Subject: Disinfection robot for wards and offices

Hello,

We clean hospitals, clinics and offices under contract. At night our crews disinfect rooms by hand, and they miss surfaces. We want a self-driving disinfection robot: a wheeled base, a tower of UV-C lamps that rises out of it, and a six-axis arm that sprays disinfectant. We need 60 a year.

It works between beds and desks, so it may be at most 850 mm long and 480 mm wide, bumpers included, and must turn on the spot within 900 mm. With the tower down it stays under 1,150 mm, so that staff can see over it. Two people load it into a van: 90 kg at most, without liquid.

It drives at 1 m/s on hard floors, climbs 1:12 ramps and crosses dips 12 mm deep. Our chargers are 24 V. We reckon with an average draw of 350 W, and one charge must last three hours. It should find its dock by itself.

The arm carries 2 kg, spray gun included, on an ISO 9409-1-31.5-4-M5 flange, as we also want to try other tools. It must spray switches and door plates 1.1 to 1.2 m up, from a nozzle 250 mm ahead of the robot's nose. The mist is 65 ml a minute at 3 bar, for 80 minutes on one fill.

The lamps are the 15 W T8 tubes that we stock: G13 caps, 26 mm across, up to 437.4 mm long. They must be dark before anyone comes within 2 m. The moving tower must not trap a hand, and a stop button must be in reach from the side and from behind. Everything gets wiped with disinfectant.

A small-series machine builder will make it. He has a few fitters with hand tools and no hardened moulds. Our own technicians will do the repairs, so worn units should swap whole.

Kind regards,
Head of Equipment

**Design reasoning**

**What the brief asks of the machine**

Liquid for 80 minutes is 80 × 65 ml = 5.2 litres. With some reserve, and about 80 kg dry, the loaded robot weighs about 86 kg. On a 1:12 ramp that takes 86 × 9.81 / 12 = 70 N, and about 87 N with rolling drag. The hardest case for the arm is 2 kg held straight out. The hardest case for the base is a tall body on a narrow footprint.

**1. Turning between beds: driven wheels in the middle**

Two driven wheels stand 20 mm behind the tower's axis, with four 60 mm casters at the corners. The farthest point, a tail corner, is 399 mm from the turning centre, so the circle is 800 mm. Driven wheels in line with the rear casters would save two casters, but the nose would swing about 640 mm out, a circle of almost 1,300 mm.

**2. Keeping grip where the floor changes**

With casters 523 mm apart, the foot of a 1:12 ramp drops 523/4 × 1/12 = 11 mm away under the middle wheels. Rigid wheels would hang free there. Each wheel therefore slides on two 12 mm posts under two springs, with 15 mm of droop and 6 mm of rise.

- Each spring gives 2.51 N/mm × 43 mm = 108 N. With the wheel's own weight a tyre bears 255 N on the level and 179 N at full droop.
- At a friction of 0.6 the two tyres grip with 306 N, and with 215 N at full droop, against the 87 N needed.
- The casters bear less for it, and braking lifts the rear ones at about 1.5 m/s². So the controller slows the robot at 1 m/s², and at 0.5 down a ramp, where the slope adds 9.81 / 12 = 0.8.
- The ramp takes 87 N × 82.5 mm / 2 = 3.6 Nm a wheel. The gearless hub motors are rated at 8 Nm, and 130 rpm gives 1.1 m/s.

**3. Where the arm stands: inside the tower**

On the rear deck, about 283 mm behind the tower's axis, the arm would need 283 + 354 + 250 = 887 mm to its nozzle, and a lift of its own. Inside the tower, 38 mm behind its axis, 642 mm is enough, and one lift raises lamps and arm together. The price is a forward sector of work between two posts, and an arm that must fold before the tower sinks all the way.

**4. Raising 19 kg without trapping a hand**

Tower, arm and carriage weigh about 19 kg, or 190 N. The travel is 480 mm at 50 mm/s, driven by a 16 × 5 ball screw and a braked 200 W servo.

- The drive is rated for 500 N. At the 190 N load the screw takes 190 × 5 / (2π × 0.9) = 170 Nmm, or 0.17 Nm. A sliding screw at 30% efficiency would hold by itself, but would take 0.5 Nm, three times as much, and leave such a servo little in hand. The ball screw can run back, so it needs its own brake besides the servo's, in case the coupling slips. That is missed: only 6 mm of shaft is free between coupling and locknut, so a lower place for the servo, the brake's seat and its lead past the gussets have to be worked out.
- Two 15 mm rails guide the carriage. The tower's weight acts about 225 mm from them: 43 Nm, or 280 N on each of four blocks 76 mm apart.
- The tower runs in a smooth liner 6 mm off its sleeves, so there is no ledge for fingers except at the carriage's way in front. A switching edge on the liner stops the way down, and one under the head plate stops the way up.

**5. Six joints from two modules**

Each joint is a hollow unit with a 100:1 strain wave gear, crossed roller bearing, frameless motor, brake, two encoders and its own board. It unscrews whole, as the technicians need. Every output is the ISO flange. Worst loads, with the 2 kg taken at the nozzle for the wrist and at the flange for the rest:

| Joint | Needed | Rated |
|---|---|---|
| J1 (upright) | about 2 Nm on a ramp, plus acceleration | 24 Nm |
| J2 | 10.8 tool + 9.5 links = 20 Nm | 24 Nm |
| J3 | about 11 Nm | 24 Nm |
| J4, J5 | about 4 Nm | 5 Nm |
| J6 | 3.3 Nm | 5 Nm |

Six large modules would mean fewer spares. But the bought parts of a large one weigh 208 g more, and three of them beyond the elbow would bring J2 to about 23 Nm, almost its whole rating.

The links are milled 7075 bones under 2 mm sintered nylon covers. The bones carry the load, so the covers come off without disturbing a joint.

**6. Light on surfaces, not on people**

Two tubes in clear FEP sleeves stand at the front edges of the posts, each before a flat mirror. Three thermopile detectors and three radars, in series, hold one lamp relay; the controller holds a second. A broken lead counts as a person. Each tube draws out upward once the lid and its small plate are off.

**7. Liquid away from current**

The tank's main part is 107 × 204 × 271 mm inside, or 5.9 litres. It stands at the rear, over the battery. The pressure hose runs outside the frame, and a drip roof covers the base's boards. The battery, right under the tank's drain, and the plug at its rear have no such roof: that is missed, and one has to be drawn over both, below the drain.

**8. A body without moulds**

A 5 mm steel chassis plate carries a frame of 30 × 30 aluminium profile. The large covers are 3 mm ASA and ABS, thermoformed over simple forms. That asks for at least 1.2° of draft and generous corners. Folded sheet metal could not follow the rounded shoulder.

**9. Leads through moving joints**

Wires and the 3 mm hose pass through the 9 mm bores of the joints. Beside the lift they hang in a braided loop. Power and CAN go from joint to joint.

**Making**

- Thermoformed: skirts, belts, shells, deck tray, lid.
- Laser-cut, some bent or rolled: chassis plate, shelves, sleeves, liners, acrylic lenses, flat covers.
- Milled: link bones, wheel carriers, lift parts. Turned: joint housings, flanges, shafts.
- Sawn: frame profile, and the posts from their own extrusion.
- Sintered nylon: arm covers, bosses, dock block. Rotationally moulded: tank.
- Bought: hub motors, casters, gears, frameless motors, bearings, rails, screw, servo, battery, drivers, computer, sensors, lamps and their FEP sleeves, ballasts, pump, valve, nozzle.
- The edges of large laser-cut sheets are broken by hand before coating.

**Assembly and service**

1. Casters, posts, sprung wheels and battery go on the chassis.
2. Frame, shelves, boards, pump and tank follow.
3. The lift is built on its backplate, stood on the chassis and tied by the head plate.
4. The arm grows from the tower floor outwards, with leads and hose threaded as it goes.
5. Posts, cap, lamps, sleeves and lid complete the tower; the liners close round it.
6. Covers go on from the bottom up, except that the front shell goes on before the belts; rim plate, safety edge and filler cap come last.

The battery draws out behind a screwed door. The side hatches are held by magnets.

**Check against the brief**

- 850 × 480 mm: met, 738 × 428 over the bumpers, and 478 wide with the wheels farther out.
- Turning within 900 mm: met, 800; the wider base brings the tail corner to 411 mm and the circle to about 820.
- Under 1,150 mm lowered: met, 1,033 over the detector pods.
- 90 kg: met by estimate at 80; to be weighed.
- 1 m/s: met, 1.1.
- 1:12 ramp: grip and torque met by calculation. At the crest the wheels need 11 mm of rise and have 6, so the robot rocks over them; to be tested.
- 12 mm dips: the driven wheels follow, with 15 mm of droop; the 60 mm casters are the hard part in a sharp-edged one at a crawl. With the tank full, at 86 × 9.81 = 844 N, and springs half as stiff, a pair would need (844 - 2 × 147) / 2 × 24 / 18 = 367 N of push, and the tyres would grip with 176 N. Larger casters have no room for their swivels under the chassis plate, so the springs put 255 N on each tyre: that takes (844 - 2 × 255) / 2 × 24 / 18 = 223 N of push, or 9.2 Nm a wheel against a peak of 16, and gives 306 N of grip, to be tested.
- 24 V and three hours: three hours met by calculation, 22.4 V × 55 Ah / 350 W = 3.5 h when new, and until the cells have aged to 3 / 3.52 = 85% of their capacity, when the battery must be replaced; whether the present 24 V chargers suit a battery of seven cells, full at about 25.5 V, is to be tested. The usual kind ends near 28.8 V, 4.1 V a cell instead of 3.65, so a regulator on the power board ends the charge at 25.5 V.
- Docking by itself: contacts and infrared receiver fitted; to be tested.
- 2 kg on the ISO flange: load met at the flange, 20 of 24 Nm at J2. With the load's centre out at the nozzle J2 needs about 23, so the links must be weighed before that is allowed. Standard tools have a spigot, and a centring bush and dowel fixed in the flange would ask for a 20 mm bore and a 5 mm hole in each of them. So both sit in the gun's bracket instead, and at J4 and J5 in the bones, so that the small modules stay alike.
- Nozzle 250 mm ahead at 1.1 to 1.2 m: met, 280 mm even at 1,200, with the arm almost straight.
- 65 ml a minute at 3 bar: missed as drawn. At that flow 3.5 m of hose with a 1.5 mm bore takes about 0.3 bar, and the height 0.1, so the pump's 3 bar bypass leaves 2.6 at the nozzle. The bypass must open at about 3.4 bar; the flow is then to be tested with the 0.4 mm nozzle.
- 80 minutes a fill: met, 5.9 / 0.065 = 91.
- Stocked tubes: met, with 1.6 mm of end play at the longest; in their sleeves they are 26 + 2 × 0.3 = 26.6 mm across, and pass the 28 mm holes in the cap plate.
- Lamps dark at 2 m: to be tested; the detectors are untried on a moving robot.
- No trapped hand: missed until the screw has its own brake; gap and edges are in place, and are to be tested.
- Stop buttons: met from both sides and from behind; with only the left shell's and the deck's, a hand on the right would have to reach across the rear deck, so the right shell has one too.
- 60 a year without hardened moulds: met; the posts need a bought extrusion die, and the tank a plain rotational mould.
- Wiping with disinfectant: to be tested on covers and bonds.
- Worn units swap whole: met for joints, driven wheels, battery and tubes, which unscrew or draw out, a joint once leads and hose are out of its bore. Missed for the display and strip light, which are bonded into the front shell and need screwed seats.

Weak spots that remain:

- The base is narrow. About (785 - 2 × 255) N × 120 mm = 33 Nm lifts the casters of one side, which is a push of 25 N at 1.3 m. Standing across a 1:12 ramp takes as much, 785 N / 12 × 500 mm, so the controller takes ramps straight. Pushed harder, the robot leans by 6 mm in 55 until the far wheel meets its stop, and a centre of mass about 0.5 m up moves 55 mm outward. So about 785 N × (175 - 55) mm = 94 Nm tips it, or 72 N at that height. A steadier stand is missed: wheels and casters have to stand 25 mm farther out, within the 480 mm, for 785 N × (200 - 55) mm = 114 Nm, or 88 N. The casters of one side then lift at (785 - 2 × 255) N × 145 mm = 40 Nm, or 31 N. Skirts, belts, chassis plate, shelves and leads all follow the base's width, and have to be worked out anew for it. If a push test asks for more, feet must swing out while the tower is up.
- Only the controller keeps the arm off posts, lamps and body, so the limits it must hold, with the tower up, down and moving, have to be worked out and tried before release. A bare tube that breaks would drop glass and mercury; an FEP sleeve, 0.3 mm thick and shrunk on over both caps, holds them, at the cost of some UV.
- The hose bends on about 9.5 mm behind J6, tighter than usual, and needs a life test.

**Next**

1. Work out the arm's limits and what is missed above: the screw's own brake, the wider base, the battery's roof, the pump's higher bypass, and screwed seats for display and strip light; the model below has none of them yet.
2. Release it only when all of them are in it and every test named above is passed.

design.py (build123d, millimetres) builds the pieces and their assembly, and ends with product, the parts list, where each made piece names the folder of its shop programs. Its other words: bodies: what moves as one, the first standing still; joins: how the copies of a body hold; joints: a tree, each at 0 in the pose drawn; stops: copies that meet at the end of a range; couples: gears, screws, belts and cables; rolls: how it runs on the floor; springs: their two ends; order: each copy with the way it comes from, and how far; show: about six seconds of the product at work; along: threaded on before the wire is fixed; yearly: how many are made in a year; spec: the ratings, loads, sizes and flows of such a product; drives: what moves each axis; tools: tool points with their payload; harnesses: wires and cables with their ends, holds and runs, cut to length. Part 1 of 5:

FILE: design.py
import math
from collections import defaultdict, namedtuple
from functools import cache

from build123d import *


# The origin is on the floor under the tower's axis; x is forward, y to the robot's left.
# ---- Body covers
WALL, SEAM, OVERRUN = 3, 0.5, 20  # formed wall, gap between covers, form beyond a trim line
DRAFT, BELT_DRAFT, TAIL_DRAFT = 1.5, 1.2, 2.5  # degrees
NOSE, TAIL, BASE_HALF, NOSE_R, TAIL_R = 350, -377, 210, 150, 55
SKIRT_FOOT, SKIRT_KNEE, SKIRT_TUCK, SKIRT_LOW, SKIRT_HIGH = 27, 59, 22, 117, 192
STEP_X = (78, 132)
SLOT_X, SLOT_Z = 172, (138, 177)
LIGHT_X, LIGHT_Y, LIGHT_Z, LIGHT_H = 216, 74, 111, 26
ARCH_HALF = 86
BUMPER_H, BUMPER_T, SIDE_BUMPER_X, SIDE_BUMPER_Z, NOSE_BUMPER_Z, BUMPER_ARC = 15, 4, (-292, 186), 82, 75, 66
TAIL_BUMPER_T = 8  # it leads the deck's lip by 5.6, and the robot stops within 4 from its reversing speed of 50 mm/s
DOOR_HALF, DOOR_Z, DOOR_OFF, REAR_SONARS, RECEIVER_AT, RECEIVER_D = 154, (94, 259), 35, [(-70, 170), (70, 170)], (0, 130), 20  # battery door
# Crease height and rise of the belt's shoulder, from the nose round the corner in steps of 15 degrees.
SWOOSH = [(215, 25), (217, 25), (222, 27), (233, 30), (250, 33), (274, 35), (298, 37), (312, 40), (316, 43)]
SHOULDER_IN, LEDGE, CREASE_R = 24, (17, 3), 9
HATCH_X, HATCH_Z, HATCH_GAP = (-142, 111), (147, 191), 1
HATCH_T, HATCH_LEDGE, MAGNET_D, MAGNETS = 1.5, 4, 6, [(-122, 175), (80, 175), (-20, 157)]  # the hatch lies flush in a rebate, on magnets
SONAR_SIZE, SIDE_SONARS, FRONT_SONARS = (22, 56), [(-254, 250), (176, 250)], [(-60, 313), (60, 313)]
RANGER_AT, RANGER_D = (-44, 268), 28
FRONT, BODY_HALF, FRONT_R, FRONT_SEAM = 317, 183, 120, 201  # the covers part here and on the centre line
SHOULDER_Z, RIM_Z, RIM_R = 922, 998, 161
FRONT_FOOT, SIDE_FOOT = 225, 345  # lower edges, inside the belt
SLOPE, SLOPE_TOP, BROW_R = 28, 208, 20
BROW_Z = RIM_Z - (FRONT - SLOPE_TOP) * math.tan(math.radians(SLOPE))
STRIP_W, STRIP_FOOT, GLOW_W, GLOW_Z, PANEL_T = 62, 608, 22, (646, 810), 2
DIAMOND, DIAMOND_R, DIAMOND_PITCH, DIAMOND_ROWS = (3.6, 7), 0.4, (8, 7), 21  # grille over the light strip
DISPLAY_SIZE, DISPLAY_AT = (62, 166), 66  # window, and its middle up the slope from the brow
CAMERA_Z, CAMERA_WINDOW, EYES, EYE_D = 462, (78, 18), [(-25, 0), (25, 0)], 12
DECK_Z, DECK_TAIL, LIP_Z, RECESS_Z, RECESS_TAIL, RECESS_HALF = 630, -378, 576, 550, -358, 173
CREASE = [(30, LIP_Z, 130), (188, 300)]  # front edge of the flank's recess
LATCH_AT = (-110, 592)
TRAY_X, TRAY_HALF, TRAY_FLOOR = (-352, -214), 158, 607
FILLER_X = -290
SERVICE_HALF, SERVICE_Z = 90, (372, 528)
SIDE_STOP, DECK_STOP, BUTTON_HOLE = (100, 860), (-283, 122), 22.3  # stop buttons on both sides and on the deck, IEC 60947-5-1
NUT_SEAT_D, NUT_SEAT_T = 34, 2.5  # forming thins the tray's floor, so it is spot-faced to this thickness under the button's nut
KEY_W, KEY_REACH = 3.2, 24.1  # the same standard's notch, which keeps a button from turning as it is twisted free

# ---- Lift shaft: a smooth wall 6 from the tower, with a switching edge on top and one over the carriage's way
SHAFT_R, LINER_T, LINER_TOP, WAY_ARC = 156, 1, RIM_Z + 4.5, 47
LINER_BOSS_R, HEAD_BOSSES, FOOT_BOSSES, STAY_Z = 168, (10, 40), (150, 172), 630
EDGE_W, EDGE_H, EDGE_LEAD = 5, 8, -25  # the upper edge, and the angle of its socket
HEAD_EDGE_W, HEAD_EDGE_H, HEAD_EDGE_LEAD = 9, 10, -20

# ---- Tower
TOWER_R, SLEEVE_T, FLOOR_Z, FLOOR_T = 150, 2, 880, 10
FLOOR_TOP = FLOOR_Z + FLOOR_T
DRUM_TOP, LINTEL_Z, CAP_Z, CAP_T = 990, 1387, 1402, 5
POST_ANGLE, POST_SPAN, POST_R, SHOULDER_SWEEP = 111, 24, 110, 114
CROSSBAR_Z = (1152, 1186)
RIB_W, RIB_H, RIB_ARC, RIB_SCREW_R, FRONT_RIB, REAR_RIB = 12, 10, 15, 141, 16, 164  # ribs behind the sleeves' free ends
BRACE_Z, BRACE_W, BRACE_ARC, BRACE_SCREWS = sum(CROSSBAR_Z) / 2, 8, 42, (-26, -8, 8, 26)  # it ties the sleeves behind their crossbar
LAMP_D, LAMP_L, LAMP_PLAY, HOLDER_H, CRADLE_R = 26, 437.4, 1.6, 14, 15  # IEC 60081, T8 15 W at its longest
FEP_T = 0.3  # a sleeve shrunk on each lamp holds broken glass and mercury
LAMP_R, LAMP_ANGLE = 117, 82
MIRROR_T, MIRROR_W, LAMP_AIM = 0.5, 24, -18  # a flat mirror behind each lamp
BAND_Z, BAND_R, LID_H = (CAP_Z + CAP_T, 1482), (148, 154), 13
VISOR_Z, VISOR_T, VISOR_ARC, WINDOW_ARC, BOND = 1451, 1, 70, 11.5, 0.1
POD_R, POD_ANGLES = 124, (60, 180, 300)
POD_DIP, RADAR_R, RADAR_DIP = 10, 126, 50  # the pods watch the room; under each, a radar looks down through the cap plate at the floor round the robot

# ---- Arm
ARM_X, J2_Z, UPPER_ARM, ELBOW_LINK, CROOK, FOREARM = -38, 1080, 213, 82, 52, 235
ELBOW_Y, WRIST_Y, J6_FACE, GUN_AXIS = 66, 25, 47, 70
LEAN, ELBOW_PITCH, WRIST_PITCH = 26, -5, 87
J2_FACE, J3_FACE, J4_FACE, J5_FACE = -16, 82, 78, -10  # output faces, along each axis
COVER, COVER_GAP, GROOVE, RIB_T, ELBOW_WAY = 2, 0.15, 0.6, 6, 13
TUBE_R, SLIM_R, RING_L, RING_X = 34, 30, 33, 51
SHOULDER_R, CHEEK_R, CHEEK_Y, WRIST_R, WRIST_TAIL = 35, 33, -12, 35, -54  # the barrels round J2 and J5, where forearm and wrist part, and the wrist's ball
COLUMN_FOOT = -6
# Rows of the sculpted links: the two ends of an ellipse on the parting face, and its half height.
COLUMN_ROWS = [((COLUMN_FOOT, -43), (COLUMN_FOOT, 43), 43), ((22, -43), (22, 43), 43), ((50, -43), (50, 40), 42), ((78, -42), (78, 35), 39),
               ((106, -41), (106, 32), 37), ((132, -42), (132, 32), 38), ((156, -42), (156, 32), 38)]
UPPER_SEAM = ((162, -37), (162, 38), 37)
UPPER_ROWS = [((0, 36), (0, 101), 37), ((20, 36), (26, 101), 37), ((38, 33), (52, 99), 36), ((50, 21), (74, 94), 35),
              ((54, 2), (91, 86), 36), ((56, -19), (104, 78), 38), ((69, -36), (116, 69), 40), ((94, -41), (128, 60), 40),
              ((128, -39), (144, 48), 38), UPPER_SEAM, ((188, -35), (188, 30), 35), ((UPPER_ARM, -35), (UPPER_ARM, 30), 35)]
FOREARM_ROWS = [((85, -30), (85, 30), 30), ((102, -35), (104, 32), 32), ((120, -45), (124, 31), 34), ((138, -56), (145, 25), 35), ((156, -68), (164, 15), 37),
                ((174, -81), (180, 1), 38), ((193, -94), (195, -11), 37), ((214, -106), (213, -15), 36), ((FOREARM, -110), (FOREARM, -15), 36)]
GUN_TAIL, GUN_MARK, GUN_NECK, GUN_TIP = -35, 30, 41, 168
NOSE_ROWS = [(30, 0), (28.5, 22), (24, 48), (17, 72), (11, 86)]  # radius, along

# ---- Chassis and frame
CHASSIS_Z, CHASSIS_T = 90, 5
CHASSIS_TOP = CHASSIS_Z + CHASSIS_T
WHEEL_X, TRACK, WHEEL_D, WHEEL_W, AXLE_D, AXLE_FLAT = -20, 351, 165, 45, 16, 6.5
AXLE_Z = WHEEL_D / 2
CARRIER_Y, CARRIER_T, GUIDE_PITCH, GUIDE_D, GUIDE_PLAY, GUIDE_L, BUSH_L, DROOP, BUMP = 135, 26, 104, 12, 0.06, 95, 35, 15, 6
SPRING_D, SPRING_WIRE, SPRING_COILS, SPRING_FREE = 22, 2.1, 9.7, 85
DROOP_PAD_T = 3
SPRING_FITTED = GUIDE_L - DROOP_PAD_T - DROOP - BUSH_L
CASTERS, CASTER_D, CASTER_TRAIL, CASTER_PITCH = [(241, 120), (241, -120), (-282, 126), (-282, -126)], 60, 18, 46
CASTER_TURN = 180
BAR, FRAME_Y, FRAME_X = 30, 145, (150, -140, -320)
SIDE_BAR_Z, CROSS_BAR_Z, DECK_PLATE_Z, HEAD_Z, SHELF_T, PLATE_T = 215, 277, 588, 905, 5, 10
SHELF_Z, TANK_SHELF_Z = SIDE_BAR_Z + BAR / 2, CROSS_BAR_Z + BAR / 2
BOSS_REACH, BOSS_H = 32, 14
SHELL_RESTS, FLANK_REST, BROW_BLOCK_H = (420, 680), 400, 6
DOCK_HALF, DOCK_X, DOCK_Z, CONTACT_X, CONTACT_Y, SHANK_D = 45, (TAIL + 2, -345), (66, CHASSIS_Z), TAIL + 9, (-28, 28), 10
CONTACT_H = 6  # the contacts lie sunk in their block, 9.6 behind the bumper; the dock's are sprung
SHANK_L = DOCK_X[1] + 1 - CONTACT_X
BATTERY_AT, BATTERY_SIZE, CHARGE_WAY = (-230, 0), (200, 250, 160), (-348, -139)  # the battery draws out between the rear uprights
WHEEL_DRIVER_AT, SPEAKER_AT, SCANNER_AT, PUMP_AT = (85, 0), (-85, 0), (300, 0), (-308, 0)
POWER_BOARD_AT, POWER_BOARD, CONTROL_BOARD_AT, CONTROL_BOARD = (-20, -76), (160, 110), (-20, 76), (150, 110)
BOARD_T, BOARD_LIFT, ROOF_LIFT = 1.6, 10, 85
TANK_X, TANK_HALF, TANK_TOP, TANK_WALL, SUMP, FILLER_D, FILLER_BORE, FILLER_TOP = (-275, -162), 105, 574, 3, 8, 30, 24, 613
SERVICE_Z0, FAN_Y, FAN_Z, BUTTON_Z, BUTTON_Y = 450, (-42, 42), -40, 42, (0, -55, 55)

# ---- Lift
STROKE, OVERTRAVEL, SCREW_X, LEAD = 480, 2, 177, 5
BACKPLATE_X, BACKPLATE_HALF, RAIL_Y, RAIL_Z, RAIL_L, RAIL_PITCH, GUIDE_H = 238, 100, 75, 250, 640, 60, 28
SEAT_DEPTH = 1  # the seats of the rails and of the drive are milled in one set-up
SEAT_X = BACKPLATE_X + SEAT_DEPTH
CARRIAGE_X, CARRIAGE_Z, BLOCK_Z, GUSSET_Y, SWITCH_GAP = SEAT_X - GUIDE_H - PLATE_T, 740, (772, 848), 45, 1.5
MOTOR_Z, THRUST_Z, BUFFER_H, RETAINER_T = 252, 330, 13, 3
CLAMP_Y, CLAMP_Z, CLAMP_OFF = 118, (830, 620), 16
COMPUTER_Z, LIFT_DRIVER_Z, SWITCHES_AT = 310, 570, [(0, 865), (0, 385)]  # they sense the carriage ahead of each end, where the lift slows
BALLAST_AT, TOWER_BOARD_AT, TOWER_BOARD, CAP_BOARD_D = (-20, 62), (57, 0), (110, 70), 170

# ---- Joint modules, along z from the output face
Joint = namedtuple("Joint", "name outside cap_face cap_thread seal roller shoulder cup boss cup_screw cup_bolts cup_pins spline pilot spline_face spline_t spline_bolts "
                            "mount_bolts screw stator stack end_turns motor rated peak speed amps")
# Seals, bearings and bosses are bore, outside, width; bolt rings are a diameter and angles.
LARGE = Joint("Large", outside=60, cap_face=-6, cap_thread=57, seal=(40, 47, 4), roller=(30, 55, 10), shoulder=37,
              cup=43, boss=(10, 27.2, 3), cup_screw=5, cup_bolts=19, cup_pins=21.5, spline=60, pilot=46, spline_face=-45, spline_t=6.5,  # strain wave size 17
              spline_bolts=(54, [a + b for a in range(0, 360, 90) for b in (-11.25, 11.25)]), mount_bolts=(54, [a + b for a in range(45, 360, 90) for b in (-11.25, 11.25)]), screw=3,
              stator=38, stack=16, end_turns=3, motor=47, rated=24, peak=54, speed=90, amps=2.2)
SMALL = Joint("Small", outside=52, cap_face=-10.5, cap_thread=47, seal=(30, 37, 4), roller=(25, 41, 8), shoulder=28.5,
              cup=35.6, boss=(11, 23, 2.4), cup_screw=3, cup_bolts=17, cup_pins=18.5, spline=50, pilot=38, spline_face=-35.5, spline_t=4.5,  # strain wave size 14, short cup
              spline_bolts=(44, range(0, 360, 60)), mount_bolts=(46.5, range(45, 360, 90)), screw=2.5,
              stator=32, stack=10, end_turns=2.5, motor=41, rated=5, peak=11, speed=120, amps=0.8)
RATIO = 100
FLANGE_D, FLANGE_T, FLANGE_PCD, FLANGE_PILOT, DOWEL_D = 40, 10, 31.5, 20, 5  # ISO 9409-1-31.5-4-M5
FLANGE_THREAD_L = 7  # blind: the bearing's shoulder and the seal lie behind these holes
DOWEL_FIT, DOWEL_PRESS, PIN_FIT, PIN_PRESS, PIN_DEPTH = 5.02, 4.98, 3.02, 2.98, 6.5
BALL, BALL_SEAT, ROTOR_D, ROTOR_FLAT, ROTOR_SEAT = (15, 21, 4), 21.03, 14.97, 7, 17
CAP_L, CAP_THREAD_L, CAP_PITCH, CLAMP_T = 4.5, 3, 0.75, 2
MOUNT_T, SPOT_T, SHIELD_T, BRAKE_T, BRAKE_PILOT, ENCODER_ROOM, TUBE_D, TUBE_WALL = 6, 2.8, 4, 7, 24, 6, 10, 0.5
SLOT_W, LEAD_NOTCH = 6, 5.5
TUBE_SEAL = (TUBE_D, 13, 3)  # in the rotor shaft's mouth: it keeps the gear's grease from the brake and the encoders
J1_Z = FLOOR_TOP - LARGE.spline_face + MOUNT_T
CLEAR = {2: 2.4, 2.5: 2.9, 3: 3.4, 4: 4.5, 5: 5.5, 6: 6.6, 8: 9}  # clearance hole for each screw
PITCH = {2: 0.4, 2.5: 0.45, 3: 0.5, 4: 0.7, 5: 0.8, 6: 1, 8: 1.25}


# ---------------------------------------------------------------- Features
ADD, CUT, KEEP = Mode.ADD, Mode.SUBTRACT, Mode.INTERSECT
TOP, AHEAD = Plane.XY, Plane.YZ  # sketches in (x, y) along z, and in (y, z) along x
SIDE = Plane.XZ  # sketches in (x, z); the features below measure along +y
FAR = 1600


def tan(degrees):
    return math.tan(math.radians(degrees))


def polar(radius, degrees, centre=(0, 0)):
    return (centre[0] + radius * math.cos(math.radians(degrees)), centre[1] + radius * math.sin(math.radians(degrees)))


def bolt_circle(diameter, count, start=45, centre=(0, 0)):
    return [polar(diameter / 2, start + 360 * k / count, centre) for k in range(count)]


def bolt_ring(diameter, angles, centre=(0, 0)):
    return [polar(diameter / 2, angle, centre) for angle in angles]


def grid(us, vs):
    return [(u, v) for u in us for v in vs]


def square(du, dv, centre=(0, 0)):
    return grid((centre[0] - du / 2, centre[0] + du / 2), (centre[1] - dv / 2, centre[1] + dv / 2))


def outline(*corners):
    """A sketch through corners (u, v), or (u, v, radius) where they are rounded."""
    with BuildSketch() as sketch:
        with BuildLine():
            Polyline(*[c[:2] for c in corners], close=True)
        make_face()
        for u, v, radius in (c for c in corners if len(c) > 2 and c[2]):
            fillet(sketch.vertices().sort_by_distance((u, v, 0))[0], radius)
    return sketch.face()


def frame(u0, u1, v0, v1, radius=0):
    return outline((u0, v0, radius), (u1, v0, radius), (u1, v1, radius), (u0, v1, radius))


def oval(centre, du, dv):
    with BuildSketch() as sketch:
        with Locations(centre):
            Circle(du / 2) if du == dv else SlotOverall(max(du, dv), min(du, dv), rotation=90 * (dv > du))
    return sketch.face()


def level(on, at):
    return on.offset(-at if on is SIDE else at)


def prism(sketch, start, end, on=TOP, mode=ADD):
    """Extrudes a sketch from start to end along the plane's axis."""
    way = level(on, end).origin - level(on, start).origin
    extrude(level(on, start) * sketch, amount=way.length, dir=way.normalized(), mode=mode)


def block(x0, x1, y0, y1, z0, z1, radius=0, mode=ADD):
    prism(frame(x0, x1, y0, y1, radius), z0, z1, mode=mode)


def rods(points, diameter, start, end, on=TOP, mode=ADD):
    with Locations(*[level(on, (start + end) / 2).location * Pos(*p) for p in points]):
        Cylinder(diameter / 2, abs(end - start), mode=mode)


def holes(points, diameter, start=-FAR, end=FAR, on=TOP):
    rods(points, diameter, start, end, on, CUT)


def turned(*corners, at=Location(), mode=ADD):
    """Revolves a profile of (radius, z) corners about z."""
    revolve(at * (Plane.XZ * outline(*corners)), Axis.Z.located(at), mode=mode)


def stack(*levels, on=TOP, mode=ADD):
    """A ruled loft through (height, sketch) levels."""
    loft([level(on, at) * sketch for at, sketch in levels], ruled=True, mode=mode)


def ring(bore, outside, z0, z1):
    with BuildPart() as part:
        turned((bore / 2, z0), (outside / 2, z0), (outside / 2, z1), (bore / 2, z1))
    return part.part


def right_hand(left):
    with BuildPart() as part:
        add(left.mirror(Plane.XZ))
    return part.part


def facing(at, z, x=None):
    """The place whose z axis points along z."""
    return Plane(origin=at, z_dir=z, x_dir=x).location


CENTRE = [(0, 0)]
X, Y, Z = Vector(1, 0, 0), Vector(0, 1, 0), Vector(0, 0, 1)
ALONG_X = facing((0, 0, 0), X, Y + Z)


# ---------------------------------------------------------------- Body covers
def half_plan(front, rear, half, front_r, rear_r, draft=DRAFT):
    """The left half of a cover seen from above; its ends lean by the draft."""
    lean = tan(draft)
    return outline((front + OVERRUN * lean, -OVERRUN), (front - half * lean, half, front_r), (rear + half * lean, half, rear_r), (rear - OVERRUN * lean, -OVERRUN))


def base_plan(inset):
    return half_plan(NOSE - inset, TAIL + inset, BASE_HALF - inset, NOSE_R - inset, TAIL_R - inset)


CORNER = (NOSE - NOSE_R / math.cos(math.radians(DRAFT)) - (BASE_HALF - NOSE_R) * tan(DRAFT), BASE_HALF - NOSE_R)  # centre of the left front corner
TAIL_CORNER = (TAIL + TAIL_R / math.cos(math.radians(DRAFT)) + (BASE_HALF - TAIL_R) * tan(DRAFT), BASE_HALF - TAIL_R)
BUMPER_LEADS = [(*polar(NOSE_R, BUMPER_ARC - 4, CORNER), NOSE_BUMPER_Z), (SIDE_BUMPER_X[1] - 26, BASE_HALF, SIDE_BUMPER_Z),
                (SIDE_BUMPER_X[0] + 36, BASE_HALF, SIDE_BUMPER_Z), (*polar(TAIL_R, 190 - BUMPER_ARC, TAIL_CORNER), SIDE_BUMPER_Z)]


def step_line(lift, to):
    """What lies between the skirt's stepped upper edge and the height to."""
    return outline((TAIL - OVERRUN, SKIRT_LOW + lift), (STEP_X[0], SKIRT_LOW + lift, 30 - lift), (STEP_X[1], SKIRT_HIGH + lift, 30 + lift), (NOSE + OVERRUN, SKIRT_HIGH + lift), (NOSE + OVERRUN, to), (TAIL - OVERRUN, to))


def creases_at(form, *heights):
    return form.edges().filter_by(lambda e: (e @ 0.5).Y > 0 and any(abs((e @ 0.2).Z - z) + abs((e @ 0.8).Z - z) < 0.01 for z in heights))


def skirt_form(inset):
    tuck = SKIRT_TUCK / (SKIRT_KNEE - SKIRT_FOOT)
    knee = SKIRT_KNEE + inset * math.tan(math.atan(tuck) / 2)
    foot = SKIRT_FOOT - OVERRUN
    with BuildPart() as form:
        stack((foot, base_plan(inset + (knee - foot) * tuck)), (knee, base_plan(inset)))
        prism(base_plan(inset), knee, SKIRT_HIGH + OVERRUN)
        fillet(creases_at(form, knee), CREASE_R - inset)
    return form.part


def skirt_openings():
    """Each opening: its sketch, its plane, and how deep it goes along that plane's axis."""
    low, high = LIGHT_Z - LIGHT_H / 2, LIGHT_Z + LIGHT_H / 2
    x, y = polar(NOSE_R, 45, CORNER)
    return [(frame(WHEEL_X - ARCH_HALF, WHEEL_X + ARCH_HALF, 0, SKIRT_KNEE + 1, 8), SIDE, BASE_HALF - SKIRT_TUCK - 8),
            (frame(SLOT_X, x + 22, *SLOT_Z, 16), SIDE, y - 12), (frame(-OVERRUN, y + 12, *SLOT_Z, 8), AHEAD, x - 12),
            (frame(LIGHT_X, x + 16, low, high, 10), SIDE, y - 12), (frame(LIGHT_Y, y + 16, low, high, 10), AHEAD, x - 12)]


def dock_window():
    return frame(-OVERRUN, DOCK_HALF + 1.5, DOCK_Z[0] - 1.5, DOOR_Z[0] + 8, 3.5)  # charging contacts


def door_way():
    return frame(-OVERRUN, DOOR_HALF, *DOOR_Z, 6)


def lead_holes():
    return [(oval((x, z), 8, 8), SIDE, y - 10) for x, y, z in BUMPER_LEADS]


def open_up(openings):
    for sketch, on, depth in openings:
        prism(sketch, depth, FAR, on, CUT)


@cache
def make_left_skirt():
    with BuildPart() as part:
        add(skirt_form(0))
        add(skirt_form(WALL), mode=CUT)
        block(-FAR, FAR, SEAM / 2, FAR, SKIRT_FOOT, FAR, mode=KEEP)
        prism(step_line(0, FAR), -FAR, FAR, SIDE, CUT)
        open_up(skirt_openings() + lead_holes())
        for window in (dock_window(), door_way()):
            prism(window, -FAR, TAIL + OVERRUN, AHEAD, CUT)
    return part.part


def make_right_skirt():
    return right_hand(make_left_skirt())


def belt_lean(z):
    """How far the belt's drafted wall lies inside the base's outline."""
    return (z - (SKIRT_LOW + SKIRT_HIGH) / 2) * tan(BELT_DRAFT)


def belt_line(stations):
    """A closed line round the left half of the base, through an (inset, height) at each station of the swoosh."""
    (i0, z0), (i1, z1), *corner = stations
    nose = [(NOSE - 1.2 - i1, -CORNER[1] / 2, z1), (NOSE - 1 - i0, 0, z0), (NOSE - 1.2 - i1, CORNER[1] / 2, z1)]
    points = nose + [(*polar(NOSE_R - i, 15 * k, CORNER), z) for k, (i, z) in enumerate(corner)]
    run = [0, 30, 60] + [90 + 36 * k for k in range(len(corner))]
    inset, z = stations[-1]
    half, tail, y = BASE_HALF - inset, TAIL + inset, -CORNER[1] / 2
    with BuildLine() as line:
        add(Edge.make_spline([Vector(p) for p in points], [Vector(0, 1, (z0 - z1) / 15), -X], parameters=run, scale=False))
        FilletPolyline((CORNER[0], half, z), (tail + half * tan(DRAFT), half, z), (tail + y * tan(DRAFT), y, z), radius=TAIL_R - inset)
        Polyline((tail + y * tan(DRAFT), y, z), (tail + 30, y - 80 + inset, z), (CORNER[0], y - 80 + inset, z), points[0])
    return line.wire()


def belt_crease(stations, leans, inset):
    """The stations of a crease on the face that lies inset behind the outside; leans are those of the walls below and above it."""
    line = []
    for k, ((inward, z), (low, high)) in enumerate(zip(stations, leans)):
        climb = (stations[k + 1][1] - stations[k - 1][1]) / math.radians(30) / (NOSE_R - inward) if 0 < k < len(stations) - 1 else 0
        under, over = (inset * math.sqrt(1 + lean**2 * (1 + climb**2)) for lean in (low, high))
        drop = (over - under) / (high - low)
        line.append((inward + under - drop * low, z - drop))
    return line


def belt_form(inset):
    foot, crown = SKIRT_LOW - OVERRUN - inset, sum(SWOOSH[-1]) + OVERRUN - inset
    crease = belt_crease([(belt_lean(z), z) for z, _ in SWOOSH], [(tan(BELT_DRAFT), SHOULDER_IN / rise) for _, rise in SWOOSH], inset)
    shoulder = belt_crease([(belt_lean(z) + SHOULDER_IN, z + rise) for z, rise in SWOOSH], [(SHOULDER_IN / rise, LEDGE[0] / LEDGE[1]) for _, rise in SWOOSH], inset)
    lines = [belt_line(s) for s in ([(belt_lean(foot) + inset, foot)] * len(SWOOSH), crease, shoulder, moved(shoulder, LEDGE), [(SHOULDER_IN + 24 + inset, crown)] * len(SWOOSH))]
    with BuildPart() as form:
        add(Solid.make_loft(lines, ruled=True))
        block(-FAR, FAR, -OVERRUN, FAR, 0, FAR, mode=KEEP)
        fillet(form.edges().filter_by(lambda e: min(line.distance_to(e @ 0.5) for line in lines[1:3]) < 0.01), CREASE_R - inset)
    return form.part


def belt_mouth():
    """The opening in which the upper shells stand."""
    gap, x = 1, CREASE[1][0] - 50
    return outline((FRONT + gap, -OVERRUN), (FRONT + gap, BODY_HALF + gap, FRONT_R + gap), (x + 10, BODY_HALF + gap, 20), (x - 22, RECESS_HALF + gap, 20),
                   (RECESS_TAIL - gap + RECESS_HALF * tan(TAIL_DRAFT), RECESS_HALF + gap, 30 + gap), (RECESS_TAIL - gap - OVERRUN * tan(TAIL_DRAFT), -OVERRUN))


def hatch_line(inset):
    (x0, x1), (z0, z1) = HATCH_X, HATCH_Z
    return outline((x0 + 20 + inset, z0 + inset, 8 - inset), (x1 - 30 - inset, z0 + inset, 8 - inset), (x1 - 8 - inset, z1 - inset, 8 - inset), (x0 + inset, z1 - inset, 8 - inset))


ON_REBATE = Plane(origin=(0, BASE_HALF - belt_lean(0) - HATCH_T, 0), x_dir=X, z_dir=(0, -1, -tan(BELT_DRAFT)))  # its floor, looking inward


def hatch_openings():
    """The magnets' seats, and the way to the wheel and the drain cock."""
    (rear, _), (front, _), (x, z) = MAGNETS
    low, high, ear = HATCH_Z[0] + HATCH_LEDGE, HATCH_Z[1] - HATCH_LEDGE, MAGNET_D + 1
    corners = [(rear + ear, low), (x - ear, low), (x - ear, z + ear), (x + ear, z + ear), (x + ear, low), (front - ear, low), (front - ear, high), (rear + ear, high)]
    return [(sketch, SIDE, BASE_HALF - 5) for sketch in (*[oval(at, MAGNET_D + 0.1, MAGNET_D + 0.1) for at in MAGNETS], outline(*[(*c, 4) for c in corners]))]


def belt_openings():
    inside = BASE_HALF - 12
    return [(oval(at, *SONAR_SIZE), SIDE, inside) for at in SIDE_SONARS] + [(oval(RANGER_AT, RANGER_D, RANGER_D), SIDE, inside)]


@cache
def make_left_belt():
    with BuildPart() as part:
        add(belt_form(0))
        add(belt_form(WALL), mode=CUT)
        block(-FAR, FAR, SEAM / 2, FAR, 0, FAR, mode=KEEP)
        prism(belt_mouth(), 0, FAR, mode=CUT)
        prism(step_line(SEAM, 0), -FAR, FAR, SIDE, CUT)
        open_up(belt_openings() + hatch_openings())
        prism(hatch_line(0), -WALL, 0, ON_REBATE, CUT)
        prism(door_way(), -FAR, TAIL + OVERRUN, AHEAD, CUT)
    return part.part


def make_right_belt():
    return right_hand(make_left_belt())


def make_side_hatch():
    """A finger from under the wheel arch pushes it off its magnets."""
    with BuildPart() as part:
        prism(hatch_line(HATCH_GAP), 0, HATCH_T)
    return part.part


BACK_SHIFT = 4  # draft of the round back at its seam


@cache
def tall_form(inset):
    """The tall body: upright wall, bevelled shoulder and sloping brow."""
    def plan(half, r):
        back = half + BACK_SHIFT
        tail = -math.sqrt(back**2 - BACK_SHIFT**2)
        with BuildSketch() as sketch:
            with BuildLine():
                FilletPolyline((0, -half), (FRONT - inset, -half), (FRONT - inset, half), (0, half), radius=r)
                RadiusArc((tail, 0), (0, half), back)
                RadiusArc((0, -half), (tail, 0), back)
            make_face()
        return sketch.face()

    lean = (BODY_HALF - RIM_R) / (RIM_Z - SHOULDER_Z)
    knee, rise = SHOULDER_Z - inset * lean / 2, RIM_Z - SHOULDER_Z + 2 * OVERRUN
    wall = plan(BODY_HALF - inset, FRONT_R - inset)
    with BuildPart() as form:
        prism(wall, FRONT_FOOT - OVERRUN, knee)
        stack((knee, wall), (knee + rise, plan(BODY_HALF - rise * lean - inset, FRONT_R + 16 - inset)))
        prism(brow_line(inset, -FAR, OVERRUN), -FAR, FAR, SIDE, KEEP)
        seat = max(form.faces(), key=lambda f: f.normal_at().dot(ON_SLOPE.z_dir))
        fillet(seat.edges().sort_by(Axis.Z)[:-1], BROW_R - inset)
    return form.part


def brow_line(inset, back, ahead=0):
    """The front wall and the sloping seat of the dark panel, from the side."""
    x = FRONT - inset + ahead
    z = BROW_Z - inset * tan(45 - SLOPE / 2) - ahead * tan(SLOPE)
    return outline((back, 0), (x, 0), (x, z, 0 if ahead else BROW_R - inset), (back, z + (x - back) * tan(SLOPE)))


ON_SLOPE = Plane(origin=(FRONT, 0, BROW_Z), x_dir=(1, 0, -tan(SLOPE)), z_dir=(tan(SLOPE), 0, 1))


def front_openings():
    inside = FRONT - 10
    x, run = (ON_SLOPE * Pos(-DISPLAY_AT, 0)).position.X, DISPLAY_SIZE[0] / 2 * math.cos(math.radians(SLOPE))
    return [(oval((0, CAMERA_Z), *CAMERA_WINDOW), AHEAD, inside), (oval((0, sum(GLOW_Z) / 2), GLOW_W, GLOW_Z[1] - GLOW_Z[0]), AHEAD, inside),
            *[(oval(at, *SONAR_SIZE), AHEAD, inside) for at in FRONT_SONARS],
            (frame(x - run, x + run, -DISPLAY_SIZE[1] / 2, DISPLAY_SIZE[1] / 2, 8), TOP, BROW_Z + 10)]


def make_front_shell():
    with BuildPart() as part:
        add(tall_form(0))
        add(tall_form(WALL), mode=CUT)
        block(FRONT_SEAM, FAR, -FAR, FAR, FRONT_FOOT, RIM_Z, mode=KEEP)
        open_up(front_openings())
    return part.part


def side_form(inset):
    half, flank, foot, bevel = BODY_HALF - inset, RECESS_HALF - inset, FRONT_FOOT - OVERRUN, 8
    lip, knee, edge = LIP_Z + inset / 4, RECESS_Z + inset / 4, DECK_Z - bevel - inset * tan(20)
    (x0, _, radius), (x1, z1) = CREASE

    def tail_plan(rear, width, r):
        return half_plan(20, rear, width, 0, r, TAIL_DRAFT)

    def recess(z, shift):
        return outline((-150, z), (x0 - shift * 0.58, z, radius - shift), (x1 - shift * 1.15, z1), (-150, z1))

    with BuildPart() as deck:
        low, high = tail_plan(RECESS_TAIL + inset, flank, 30 - inset), tail_plan(DECK_TAIL + inset, half, 40 - inset)
        stack((foot, low), (knee, low), (lip, high), (edge, high), (edge + 36, tail_plan(DECK_TAIL + inset + 30, half - 30, 10 - inset)))
        fillet(creases_at(deck, lip, edge).filter_by_position(Axis.X, -FAR, 0), CREASE_R - inset)
        with BuildPart(mode=KEEP):
            roof = DECK_Z - inset
            prism(outline((-OVERRUN, 0), (BODY_HALF + 1, 0), (BODY_HALF + 1, roof), (-OVERRUN, roof + (BODY_HALF + OVERRUN) * tan(DRAFT))), -FAR, FAR, AHEAD)
            r, z = BODY_HALF + BACK_SHIFT + 5 - inset * 0.82, DECK_Z + 6 - inset * 0.82
            turned((0, z - 14), (r + 55, z - 14), (r, z, 20 + inset), (r - 9, z + 34), (0, z + 34), at=Pos(0, -BACK_SHIFT) * Rot(0, 0, -90))
        slope = deck.faces().filter_by(lambda f: abs(f.normal_at().Z - 0.64) < 0.004 and f.geom_type != GeomType.TORUS)
        fillet([e for e in slope.edges() if (e @ 0).Z > edge + 4 < (e @ 1).Z and (e @ 0.5).X < -60], CREASE_R - inset)
    with BuildPart() as form:
        add(tall_form(inset))
        add(deck.part)
        block(-120, 20, 0, half, foot, lip)
        stack((flank, recess(knee, LIP_Z - RECESS_Z)), (half, recess(lip, 0)), on=SIDE, mode=CUT)
        block(-FAR, FRONT_SEAM + OVERRUN, -BACK_SHIFT, FAR, SIDE_FOOT - OVERRUN, FAR, mode=KEEP)
    return form.part


def tray_plan(inset):
    return frame(TRAY_X[0] + inset, TRAY_X[1] - inset, inset - TRAY_HALF, TRAY_HALF - inset, 24 - inset)


def service_window():
    return frame(-OVERRUN, SERVICE_HALF, *SERVICE_Z)


def side_openings():
    return [(oval(LATCH_AT, 7, 22), SIDE, BODY_HALF - 6), (tray_plan(-SEAM), TOP, DECK_Z - 6)]


@cache
def plain_shell():
    with BuildPart() as part:
        add(side_form(0))
        add(side_form(WALL), mode=CUT)
        block(-FAR, FRONT_SEAM - SEAM, SEAM / 2, FAR, SIDE_FOOT, RIM_Z, mode=KEEP)
        open_up(side_openings())
        prism(service_window(), -FAR, RECESS_TAIL + OVERRUN, AHEAD, CUT)
    return part.part


def button_key(play):
    reach = KEY_REACH - BUTTON_HOLE / 2 - play
    return oval((reach / 2, 0), reach, KEY_W - 2 * play)


def keyed_hole(at):
    with BuildSketch() as sketch, Locations(at):
        Circle(BUTTON_HOLE / 2)
        add(button_key(0))
    return sketch.face()


def stop_opening():
    return keyed_hole(SIDE_STOP), SIDE, BODY_HALF - 4


def make_left_shell():
    with BuildPart() as part:
        add(plain_shell())
        open_up([stop_opening()])
    return part.part


def make_right_shell():
    return right_hand(make_left_shell())


def make_battery_door():
    with BuildPart() as part:
        block(SEAM - DOOR_HALF, DOOR_HALF - SEAM, DOOR_Z[0] + SEAM, DOOR_Z[1] - SEAM, 0, WALL, 6)
        holes(DOOR_SCREWS, CLEAR[5])
        holes([RECEIVER_AT], RECEIVER_D)
        for at in REAR_SONARS:
            prism(oval(at, *SONAR_SIZE), 0, WALL, mode=CUT)
    return part.part


def tray_form(inset):
    lean, top = tan(12), DECK_Z + OVERRUN
    with BuildPart() as form:
        stack((TRAY_FLOOR + inset, tray_plan(inset + (DECK_Z - TRAY_FLOOR - inset) * lean)), (top, tray_plan(inset - OVERRUN * lean)))
        fillet(form.edges().group_by(Axis.Z)[0], 8 - inset)
    return form.part


def make_deck_tray():
    with BuildPart() as part:
        add(tray_form(0))
        add(tray_form(WALL), mode=CUT)
        split(bisect_by=TOP.offset(DECK_Z), keep=Keep.BOTTOM)
        holes([(FILLER_X, 0)], FILLER_D + 10)
        prism(keyed_hole(DECK_STOP), 0, FAR, mode=CUT)
        holes([DECK_STOP], NUT_SEAT_D, 0, TRAY_FLOOR + WALL - NUT_SEAT_T)
        holes(TRAY_SCREWS, 4.5)
    return part.part


def make_rim_plate():
    with BuildPart() as part:
        half = RIM_R - WALL - 1
        prism(outline((48, -half), (FRONT_SEAM, -half, 26), (FRONT_SEAM, half, 26), (48, half)), 0, WALL)
        holes(CENTRE, 2 * (SHAFT_R + LINER_T + SEAM))
        holes(RIM_SCREWS, 4.5)
        prism(Rot(0, 0, EDGE_LEAD) * frame(TOWER_R, RIM_R + 10, -7, 7, 1), 0, WALL, mode=CUT)
    return part.part


def display_glass(gap):
    x, y = DISPLAY_SIZE[0] / 2 - 3 + gap, DISPLAY_SIZE[1] / 2 - 1 + gap
    return frame(-x, x, -y, y, 8 + gap)


def grille():
    """Staggered rows of two and three diamonds."""
    (wide, high), (across, step) = DIAMOND, DIAMOND_PITCH
    places = [(across * u, sum(GLOW_Z) / 2 + step * (k - DIAMOND_ROWS // 2)) for k in range(DIAMOND_ROWS) for u in ((-0.5, 0.5), (-1, 0, 1))[k % 2]]
    with BuildSketch() as sketch, Locations(*places):
        add(outline(*[(u * wide / 2, v * high / 2, DIAMOND_R) for u, v in bolt_circle(2, 4, 0)]))
    return sketch.sketch


def make_dark_panel():
    """One tinted sheet: the display's surround on the slope, bent over the brow into the upright strip."""
    top, neck = -(FRONT - SLOPE_TOP) / math.cos(math.radians(SLOPE)) + 1, -BROW_R * tan(45 - SLOPE / 2)
    brow, half, necks = BROW_Z + neck, STRIP_W / 2, (36, 39, 44, 51, 62)
    screen = [(top, 136, 10), (-72, 138, 50), (neck - 13, 96, 70), (neck, necks[-1], 0)]
    strip = [(necks[0], brow, 0), (half, brow - 16, 60), (half, STRIP_FOOT, half - 0.5)]
    with BuildPart() as shape:
        prism(outline(*screen, *[(u, -y, r) for u, y, r in screen[::-1]]), -5, 5, ON_SLOPE)
        loft([Pos(FRONT - BROW_R, 0, brow) * Rot(0, (SLOPE - 90) * k / 4, 0) * frame(BROW_R - 5, BROW_R + 5, -y, y) for k, y in enumerate(necks)])
        prism(outline(*strip, *[(-y, z, r) for y, z, r in strip[::-1]]), FRONT - 5, FRONT + 5, AHEAD)
    with BuildPart() as part:
        prism(brow_line(-PANEL_T, 0), -FAR, FAR, SIDE)
        prism(brow_line(0, 0), -FAR, FAR, SIDE, CUT)
        add(shape.part, mode=KEEP)
        prism(grille(), 0, FAR, AHEAD, CUT)
        prism(Pos(-DISPLAY_AT, 0) * display_glass(0.3), -5, 5, ON_SLOPE, CUT)
    return part.part


def make_strip_lens():
    with BuildPart() as part:
        prism(oval((0, 0), GLOW_W - 0.4, GLOW_Z[1] - GLOW_Z[0] - 0.4), 0, PANEL_T)
    return part.part


def make_camera_window():
    with BuildPart() as part:
        prism(oval((0, 0), CAMERA_WINDOW[0] - 0.2, CAMERA_WINDOW[1] - 0.2), 0, WALL)
        holes(EYES, EYE_D)
    return part.part


def make_camera_eye():
    with BuildPart() as part:
        rods(CENTRE, EYE_D - 0.2, 0, PANEL_T)
    return part.part


def sector(r0, r1, start, end, z0, z1, mode=ADD):
    revolve(Rot(0, 0, start) * (Plane.XZ * frame(r0, r1, z0, z1)), Axis.Z, end - start, mode=mode)


def make_corner_lens():
    with BuildPart() as part:
        sector(NOSE_R - WALL - PANEL_T, NOSE_R - WALL, 2, 88, -LIGHT_H / 2 - 2, LIGHT_H / 2 + 2)
    return part.part


def make_side_bumper():
    with BuildPart() as part:
        prism(oval((0, 0), SIDE_BUMPER_X[1] - SIDE_BUMPER_X[0], BUMPER_H), 0, BUMPER_T)
    return part.part


def make_corner_bumper(radius, straight, thick):
    """Half of the strip across the nose or the tail, about the centre of its corner."""
    with BuildPart() as part:
        sector(radius, radius + thick, 0, BUMPER_ARC, -BUMPER_H / 2, BUMPER_H / 2)
        fillet(part.edges().filter_by(lambda e: abs(e.length - thick) < 0.01).sort_by(Axis.Y)[-2:], 6)
        block(radius, radius + thick, -straight, 0, -BUMPER_H / 2, BUMPER_H / 2)
    return part.part


def make_safety_edge():
    """Pressed, it stops the lift's way down. Its foot clips over the liners' top edge, and pulls off by hand."""
    inner, outer, top = SHAFT_R - 1, SHAFT_R - 1 + EDGE_W, LINER_TOP - RIM_Z
    with BuildPart() as part:
        turned((inner, SEAM), (SHAFT_R + 0.1, SEAM), (SHAFT_R, top), (SHAFT_R + LINER_T, top), (SHAFT_R + LINER_T - 0.1, SEAM), (outer, SEAM), (outer, EDGE_H, 2), (inner, EDGE_H, 2))
        prism(Rot(0, 0, EDGE_LEAD) * frame(RIM_R - 3, RIM_R + 9.5, -6.5, 6.5, 1), -12, EDGE_H / 2)
        sockets("Safety edge")
    return part.part


def head_edge_socket(play):
    return Rot(0, 0, HEAD_EDGE_LEAD) * frame(SHAFT_R + 7 - play, SHAFT_R + 18 + play, -6.5 - play, 6.5 + play, 2)


def make_head_edge():
    """Hangs under the head plate, across the carriage's way; pressed, it stops the lift's way up."""
    with BuildPart() as part:
        sector(SHAFT_R, SHAFT_R + HEAD_EDGE_W, -WAY_ARC, WAY_ARC, -HEAD_EDGE_H, 0)
        prism(head_edge_socket(0), -HEAD_EDGE_H / 2, PLATE_T + 2)
        sockets("Head edge")
    return part.part


@cache
def make_left_liner():
    """Leaves no ledge or gap in the shaft, but for the carriage's way, to a hand that reaches down through the lowered tower."""
    gap = 0.1
    with BuildPart() as part:
        sector(SHAFT_R, SHAFT_R + LINER_T, gap, 180 - gap, DECK_PLATE_Z + SHELF_T, LINER_TOP)
        sector(TOWER_R, RIM_R, 0, WAY_ARC + 0.5, 0, HEAD_Z + PLATE_T + SEAM, CUT)
    return part.part


def make_right_liner():
    return right_hand(make_left_liner())


def make_liner_boss():
    r = SHAFT_R + LINER_T
    with BuildPart() as part:
        sector(r, LINER_BOSS_R + 7, -4.5, 4.5, 0, 5)
        sector(r, r + 4, -4.5, 4.5, 0, BOSS_H)
        holes([(LINER_BOSS_R, 0)], CLEAR[4])
    return part.part


def make_liner_stay():
    """Holds a liner's lower front corner to the tall upright."""
    x, y = FRAME_X[0], FRAME_Y + BAR / 2
    with BuildPart() as part:
        prism(outline(polar(TOWER_R, WAY_ARC + 2), (x - 38, y - 26, 8), (x - 30, y, 4), (x + 10, y), (x + 10, y + 5), (x - 38, y + 5, 8), polar(TOWER_R, WAY_ARC + 12)), -10, 10)
        holes(CENTRE, 2 * (SHAFT_R + LINER_T))
        holes([(x, 0)], CLEAR[5], on=SIDE)
    return part.part


# ---------------------------------------------------------------- Tower and cap
def arch(angle, way, width, height):
    """The fillet between a tower wall's edge at angle and the lintel."""
    on = Plane(origin=(0, 0, 0), x_dir=(*polar(1, angle + 90), 0), z_dir=(*polar(1, angle), 0))
    with BuildSketch() as corner:
        add(frame(*sorted((0, way * width)), LINTEL_Z - height, LINTEL_Z))
        with Locations((way * width, LINTEL_Z - height)):
            Ellipse(width, height, mode=CUT)
    prism(corner.face(), TOWER_R / 2, TOWER_R + 5, on)


SLEEVE_SCREWS = grid((POST_ANGLE - 19, POST_ANGLE + 14), (FLOOR_TOP + 32, FLOOR_TOP + 80))  # angle, height: all stay below the body's rim


def radial(angle):
    return Plane(origin=(0, 0, 0), x_dir=(*polar(1, angle + 90), 0), z_dir=(*polar(1, angle), 0))


@cache
def make_left_sleeve():
    inner, outer, gap = TOWER_R - 10, TOWER_R + 5, 0.1
    with BuildPart() as shape:
        sector(inner, outer, 0, 180, FLOOR_TOP, DRUM_TOP)
        sector(inner, outer, 0, 180, LINTEL_Z, CAP_Z - SEAM)
        sector(inner, outer, POST_ANGLE - POST_SPAN, POST_ANGLE + POST_SPAN, DRUM_TOP, LINTEL_Z)
        sector(inner, outer, POST_ANGLE + POST_SPAN, 180, *CROSSBAR_Z)
        arch(POST_ANGLE - POST_SPAN, -1, 85, 62)
        arch(POST_ANGLE + POST_SPAN, 1, 20, 20)
    with BuildPart() as part:
        sector(TOWER_R - SLEEVE_T, TOWER_R, gap, 180 - gap, FLOOR_TOP + SEAM, CAP_Z)
        add(shape.part, mode=KEEP)
        for angle, z in SLEEVE_SCREWS + [(180 + a, BRACE_Z) for a in BRACE_SCREWS if a < 0]:
            holes([(0, z)], 4.5, inner, outer, radial(angle))
    return part.part


def make_right_sleeve():
    return right_hand(make_left_sleeve())


def rib_screws(*ribs):
    return [polar(RIB_SCREW_R, angle + side * (RIB_ARC - 3)) for angle in ribs for side in (1, -1)]


def make_sleeve_rib():
    """Bonded behind a sleeve's lintel or drum, and screwed to the cap plate or the floor."""
    r = TOWER_R - SLEEVE_T
    with BuildPart() as part:
        sector(r - RIB_W, r, -RIB_ARC, RIB_ARC, 0, RIB_H)
        holes(rib_screws(0), 4)
    return part.part


def make_sleeve_brace():
    r = TOWER_R - SLEEVE_T
    with BuildPart() as part:
        sector(r - BRACE_W, r, -BRACE_ARC, BRACE_ARC, -RIB_H / 2, RIB_H / 2)
        for angle in BRACE_SCREWS:
            holes(CENTRE, 4, POST_R, TOWER_R, radial(angle))
    return part.part


def band_radius(z):
    return BAND_R[0] + (z - BAND_Z[0]) * (BAND_R[1] - BAND_R[0]) / (BAND_Z[1] - BAND_Z[0])


def band_form(inset):
    z0, z1 = BAND_Z[0] - OVERRUN, BAND_Z[1] + OVERRUN
    with BuildPart() as form:
        turned((0, z0), (band_radius(z0) - inset, z0), (band_radius(z1) - inset, z1), (0, z1), at=Rot(0, 0, 180))
    return form.part

def cut_band_window():
    height = CAMERA_WINDOW[1]
    sector(100, 200, -WINDOW_ARC, WINDOW_ARC, VISOR_Z - height / 2, VISOR_Z + height / 2, CUT)
    for side in (1, -1):
        holes([(0, VISOR_Z)], height, 110, 190, radial(side * WINDOW_ARC))


def make_light_band():
    with BuildPart() as part:
        add(band_form(0))
        add(band_form(WALL), mode=CUT)
        block(-FAR, FAR, -FAR, FAR, BAND_Z[0], BAND_Z[1] - SEAM, mode=KEEP)
        block(-FAR, 0, -BOND, BOND, *BAND_Z, mode=CUT)  # butt seam
        cut_band_window()
    return part.part


def make_visor():
    quarter = [(BAND_R[1], 6, 0), (96, 6, 150), (38, 18, 150)]
    half = quarter + [(-y, z, r) for y, z, r in quarter[::-1]]
    with BuildPart() as part:
        add(band_form(-BOND - VISOR_T))
        add(band_form(-BOND), mode=CUT)
        with BuildPart(mode=KEEP):
            sector(100, 200, -VISOR_ARC, VISOR_ARC, *BAND_Z)
            for side in (1, -1):
                rods([(0, VISOR_Z)], 11.8, 110, 190, radial(side * VISOR_ARC))
        prism(outline(*[(y, VISOR_Z + z, r) for y, z, r in half], *[(-y, VISOR_Z - z, r) for y, z, r in half]), 0, FAR, AHEAD, KEEP)
        cut_band_window()
    return part.part


def make_band_pane():
    """Shuts the camera's opening from inside"""
    with BuildPart() as part:
        add(band_form(WALL + BOND))
        add(band_form(WALL + BOND + VISOR_T), mode=CUT)
        sector(100, 200, -WINDOW_ARC - 6, WINDOW_ARC + 6, VISOR_Z - 14, VISOR_Z + 14, KEEP)
    return part.part


def lid_form(inset):
    r, lean = BAND_R[1] - inset, tan(5)
    with BuildPart() as form:
        turned((0, -OVERRUN), (r + OVERRUN * lean, -OVERRUN), (r - (LID_H - inset) * lean, LID_H - inset, 10 - inset), (0, LID_H - inset))
    return form.part


PODS = [polar(POD_R, angle) for angle in POD_ANGLES]


def make_lid():
    with BuildPart() as part:
        add(lid_form(0))
        add(lid_form(WALL), mode=CUT)
        split(bisect_by=TOP)
        holes(PODS, 14)
        holes(LID_SCREWS, 4.5)
    return part.part


POD_EYE = Plane(origin=(0, 0, 9.5), x_dir=Y, z_dir=(1, 0, -tan(POD_DIP)))


def make_pod():
    with BuildPart() as part:
        turned((0, 0), (19, 0), (10, 16, 8), (0, 16), at=Rot(0, 0, 180))
        holes(CENTRE, 14, 0, 13)
        holes(CENTRE, 10.2, 3, 30, POD_EYE)
    return part.part


# ---------------------------------------------------------------- Arm covers
# Each link has x along it and y across the robot; its two covers part at z = 0.
def sculpt(rows, inset, start=0, end=0, full=0):
    """A smooth loft through elliptic rows, inset square to its skin; start and end are the depths of domes that close it, and full flattens its left side."""
    def dome(row, depth):
        (x, y0), (_, y1), half = row
        middle, across = (y0 + y1) / 2, (y1 - y0) / 2
        return [((x + depth * s, middle - across * c), (x + depth * s, middle + across * c), half * c) for c, s in (polar(1, a) for a in (25, 48, 68, 84))] if depth else []

    count, sections = 16, []
    rings = [[Vector(a) * (1 - u) / 2 + Vector(b) * (1 + u) / 2 + Vector(0, 0, v * half * (1 + full * min(n / 5, 1) * max(u, 0) ** 2)) for u, v in bolt_circle(2, count, -90)]
             for n, (a, b, half) in enumerate(dome(rows[0], -start)[::-1] + rows + dome(rows[-1], end))]
    for before, ring, after in zip([rings[0], *rings], rings, [*rings[1:], rings[-1]]):
        inward = [(after[k] - before[k]).cross(ring[(k + 1) % count] - ring[k - 1]).normalized() for k in range(count)]
        if ring is before or ring is after:  # the end faces stay flat, and the room runs out past an open one
            inward = [Vector(1 if ring is before and start else -1, way.Y, way.Z) for way in inward]
        sections.append(Wire([Edge.make_spline([at + inset * way for at, way in zip(ring, inward)], periodic=True, parameters=list(range(count + 1)))]))
    add(Solid.make_loft(sections))


def column_skin(inset):
    with BuildPart() as skin:
        sculpt(COLUMN_ROWS, inset, end=22)
        if inset:  # a floor closes the flared foot round J1
            holes(CENTRE, 100, COLUMN_FOOT - 2 * inset, COLUMN_FOOT + inset, AHEAD)
            rods(CENTRE, LARGE.outside + 4, COLUMN_FOOT - inset, COLUMN_FOOT + 2 * inset, AHEAD)
        rods([(J2_Z - J1_Z, 0)], 2 * (SHOULDER_R - inset), -4, TUBE_R - 0.4 + inset, SIDE)
    return skin.part


def upper_arm_skin(inset):
    """One cone from the elbow down over the column's head, which runs on into the shoulder."""
    with BuildPart() as skin:
        sculpt(UPPER_ROWS, inset, start=38, end=36)
        rods(CENTRE, 2 * (SHOULDER_R - inset), TUBE_R + 0.6 - inset, 68, SIDE)
        rods([(UPPER_ARM, 0)], 2 * (TUBE_R - 1 - inset), -1, ELBOW_Y - TUBE_R - 0.6 + inset, SIDE)
    return skin.part


CROOK_R = 45
AT_CROOK = Pos(ELBOW_LINK, 0, 0) * Rot(0, CROOK, 0)


def elbow_skin(inset):
    r, lead = TUBE_R - inset, CROOK_R * tan(CROOK / 2)
    with BuildPart() as skin:
        turned((0, -r - 1), (r, -r - 1, r - 6), (r, ELBOW_LINK - lead), (0, ELBOW_LINK - lead), at=ALONG_X)
        revolve(skin.faces().sort_by(Axis.X)[-1], Axis((ELBOW_LINK - lead, 0, -CROOK_R), Y), CROOK)
        turned((0, lead), (r, lead), (r, lead + 12, 60), (SLIM_R - inset, RING_X - SEAM), (0, RING_X - SEAM), at=AT_CROOK * ALONG_X)
        rods(CENTRE, 2 * (r - 1), -TUBE_R - 0.1 - inset, 0, SIDE)
    return skin.part


def forearm_skin(inset):
    """It swells from the bright ring to the full width of J5, and closes round the wrist's sweep."""
    with BuildPart() as skin:
        sculpt(FOREARM_ROWS, inset, end=39, full=0.5)
        rods([(FOREARM, 0)], 2 * (CHEEK_R - inset), -62, CHEEK_Y - SEAM + inset, SIDE)
    return skin.part


def wrist_skin(inset):
    r, tail, mouth = WRIST_R - inset, WRIST_TAIL + inset, J6_FACE - 8 + inset
    with BuildPart() as skin:
        turned((0, tail), (r, tail, 24 - inset), (r, 24, 40 - inset), (r - (mouth - 24) * tan(15), mouth), (0, mouth), at=Pos(0, WRIST_Y) * ALONG_X)
        rods(CENTRE, 2 * (CHEEK_R - inset), CHEEK_Y + SEAM - inset, WRIST_Y, SIDE)
    return skin.part


GUN_FACE = J6_FACE - GUN_AXIS  # the gun has x along its jet and y along J6


def gun_skin(inset):
    r = SLIM_R - inset
    with BuildPart() as skin:
        turned((0, GUN_TAIL + inset), (r, GUN_TAIL + inset, 7 - inset), (r, GUN_NECK - 0.2 + inset), (0, GUN_NECK - 0.2 + inset), at=ALONG_X)
        rods(CENTRE, 2 * (r - 3), GUN_FACE - 7.5 - inset, 0, SIDE)
    return skin.part


# Skin, where the cover screws enter the bone, and the bone's half height there
COVERS = {
    "Column": (column_skin, [(30, J2_FACE - 3), (85, J2_FACE - 3)], 20),
    "Upper arm": (upper_arm_skin, [(48, 42), (150, 20)], 12),
    "Elbow": (elbow_skin, [(0, J3_FACE - ELBOW_Y + 3)], 20),
    "Forearm": (forearm_skin, [(119, -30), (180, -50)], 13),
    "Wrist": (wrist_skin, [(2.5, J5_FACE + 4)], 20),
    "Gun": (gun_skin, [(0, GUN_FACE + 3)], 20),
}


@cache
def hollow(link):
    skin, screws, seat = COVERS[link]
    with BuildPart() as room:
        add(skin(COVER))
        for side in (1, -1):
            holes(screws, 9.6, side * seat, side * 50)
    with BuildPart() as part:
        add(skin(0))
        add(room.part, mode=CUT)
        holes(screws, CLEAR[3], -50, 50)
        for side in (1, -1):
            holes(screws, 6.2, side * (seat + 2), side * 50)
            if link == "Gun":
                prism(oval((GUN_MARK, 0), 7, 3), side * (SLIM_R - GROOVE), side * 50, mode=CUT)
        if link == "Upper arm":
            (x, y0), (_, y1), half = UPPER_SEAM
            with BuildSketch() as seam, Locations(((y0 + y1) / 2, 0)):
                Circle(half + 5)
                Ellipse((y1 - y0) / 2 - GROOVE, half - GROOVE, mode=CUT)
            prism(seam.face(), x - SEAM, x + SEAM, AHEAD, CUT)
    return part.part


def make_cover(link, side):
    parting = [(-300, 0), (ELBOW_LINK + side * COVER_GAP * tan(CROOK / 2), 0), polar(300, -CROOK * (link == "Elbow"), (ELBOW_LINK, 0))]
    with BuildPart() as part:
        add(hollow(link))
        prism(outline(*[(x, z + side * COVER_GAP) for x, z in parting], (400, side * 400), (-300, side * 400)), -200, 200, SIDE, KEEP)
    return part.part


def make_bright_ring(length):
    with BuildPart() as part:
        bore = SMALL.outside / 2 + 0.05
        turned((bore + 0.4, 0), (SLIM_R - 0.4, 0), (SLIM_R, 0.4), (SLIM_R, length - 0.4), (SLIM_R - 0.4, length), (bore + 0.4, length), (bore, length - 0.4), (bore, 0.4))
    return part.part


NOSE_X, NOSE_L = GUN_NECK + RING_L, NOSE_ROWS[-1][1]
BULKHEAD, VALVE_L, NOZZLE_L, LANCE_D = (38, 48), 26, 13, 6
VALVE_SCREWS = [(0, -12), (0, 12)]
LANCE_X = (BULKHEAD[1] + VALVE_L - 7, GUN_TIP - NOZZLE_L + 6)
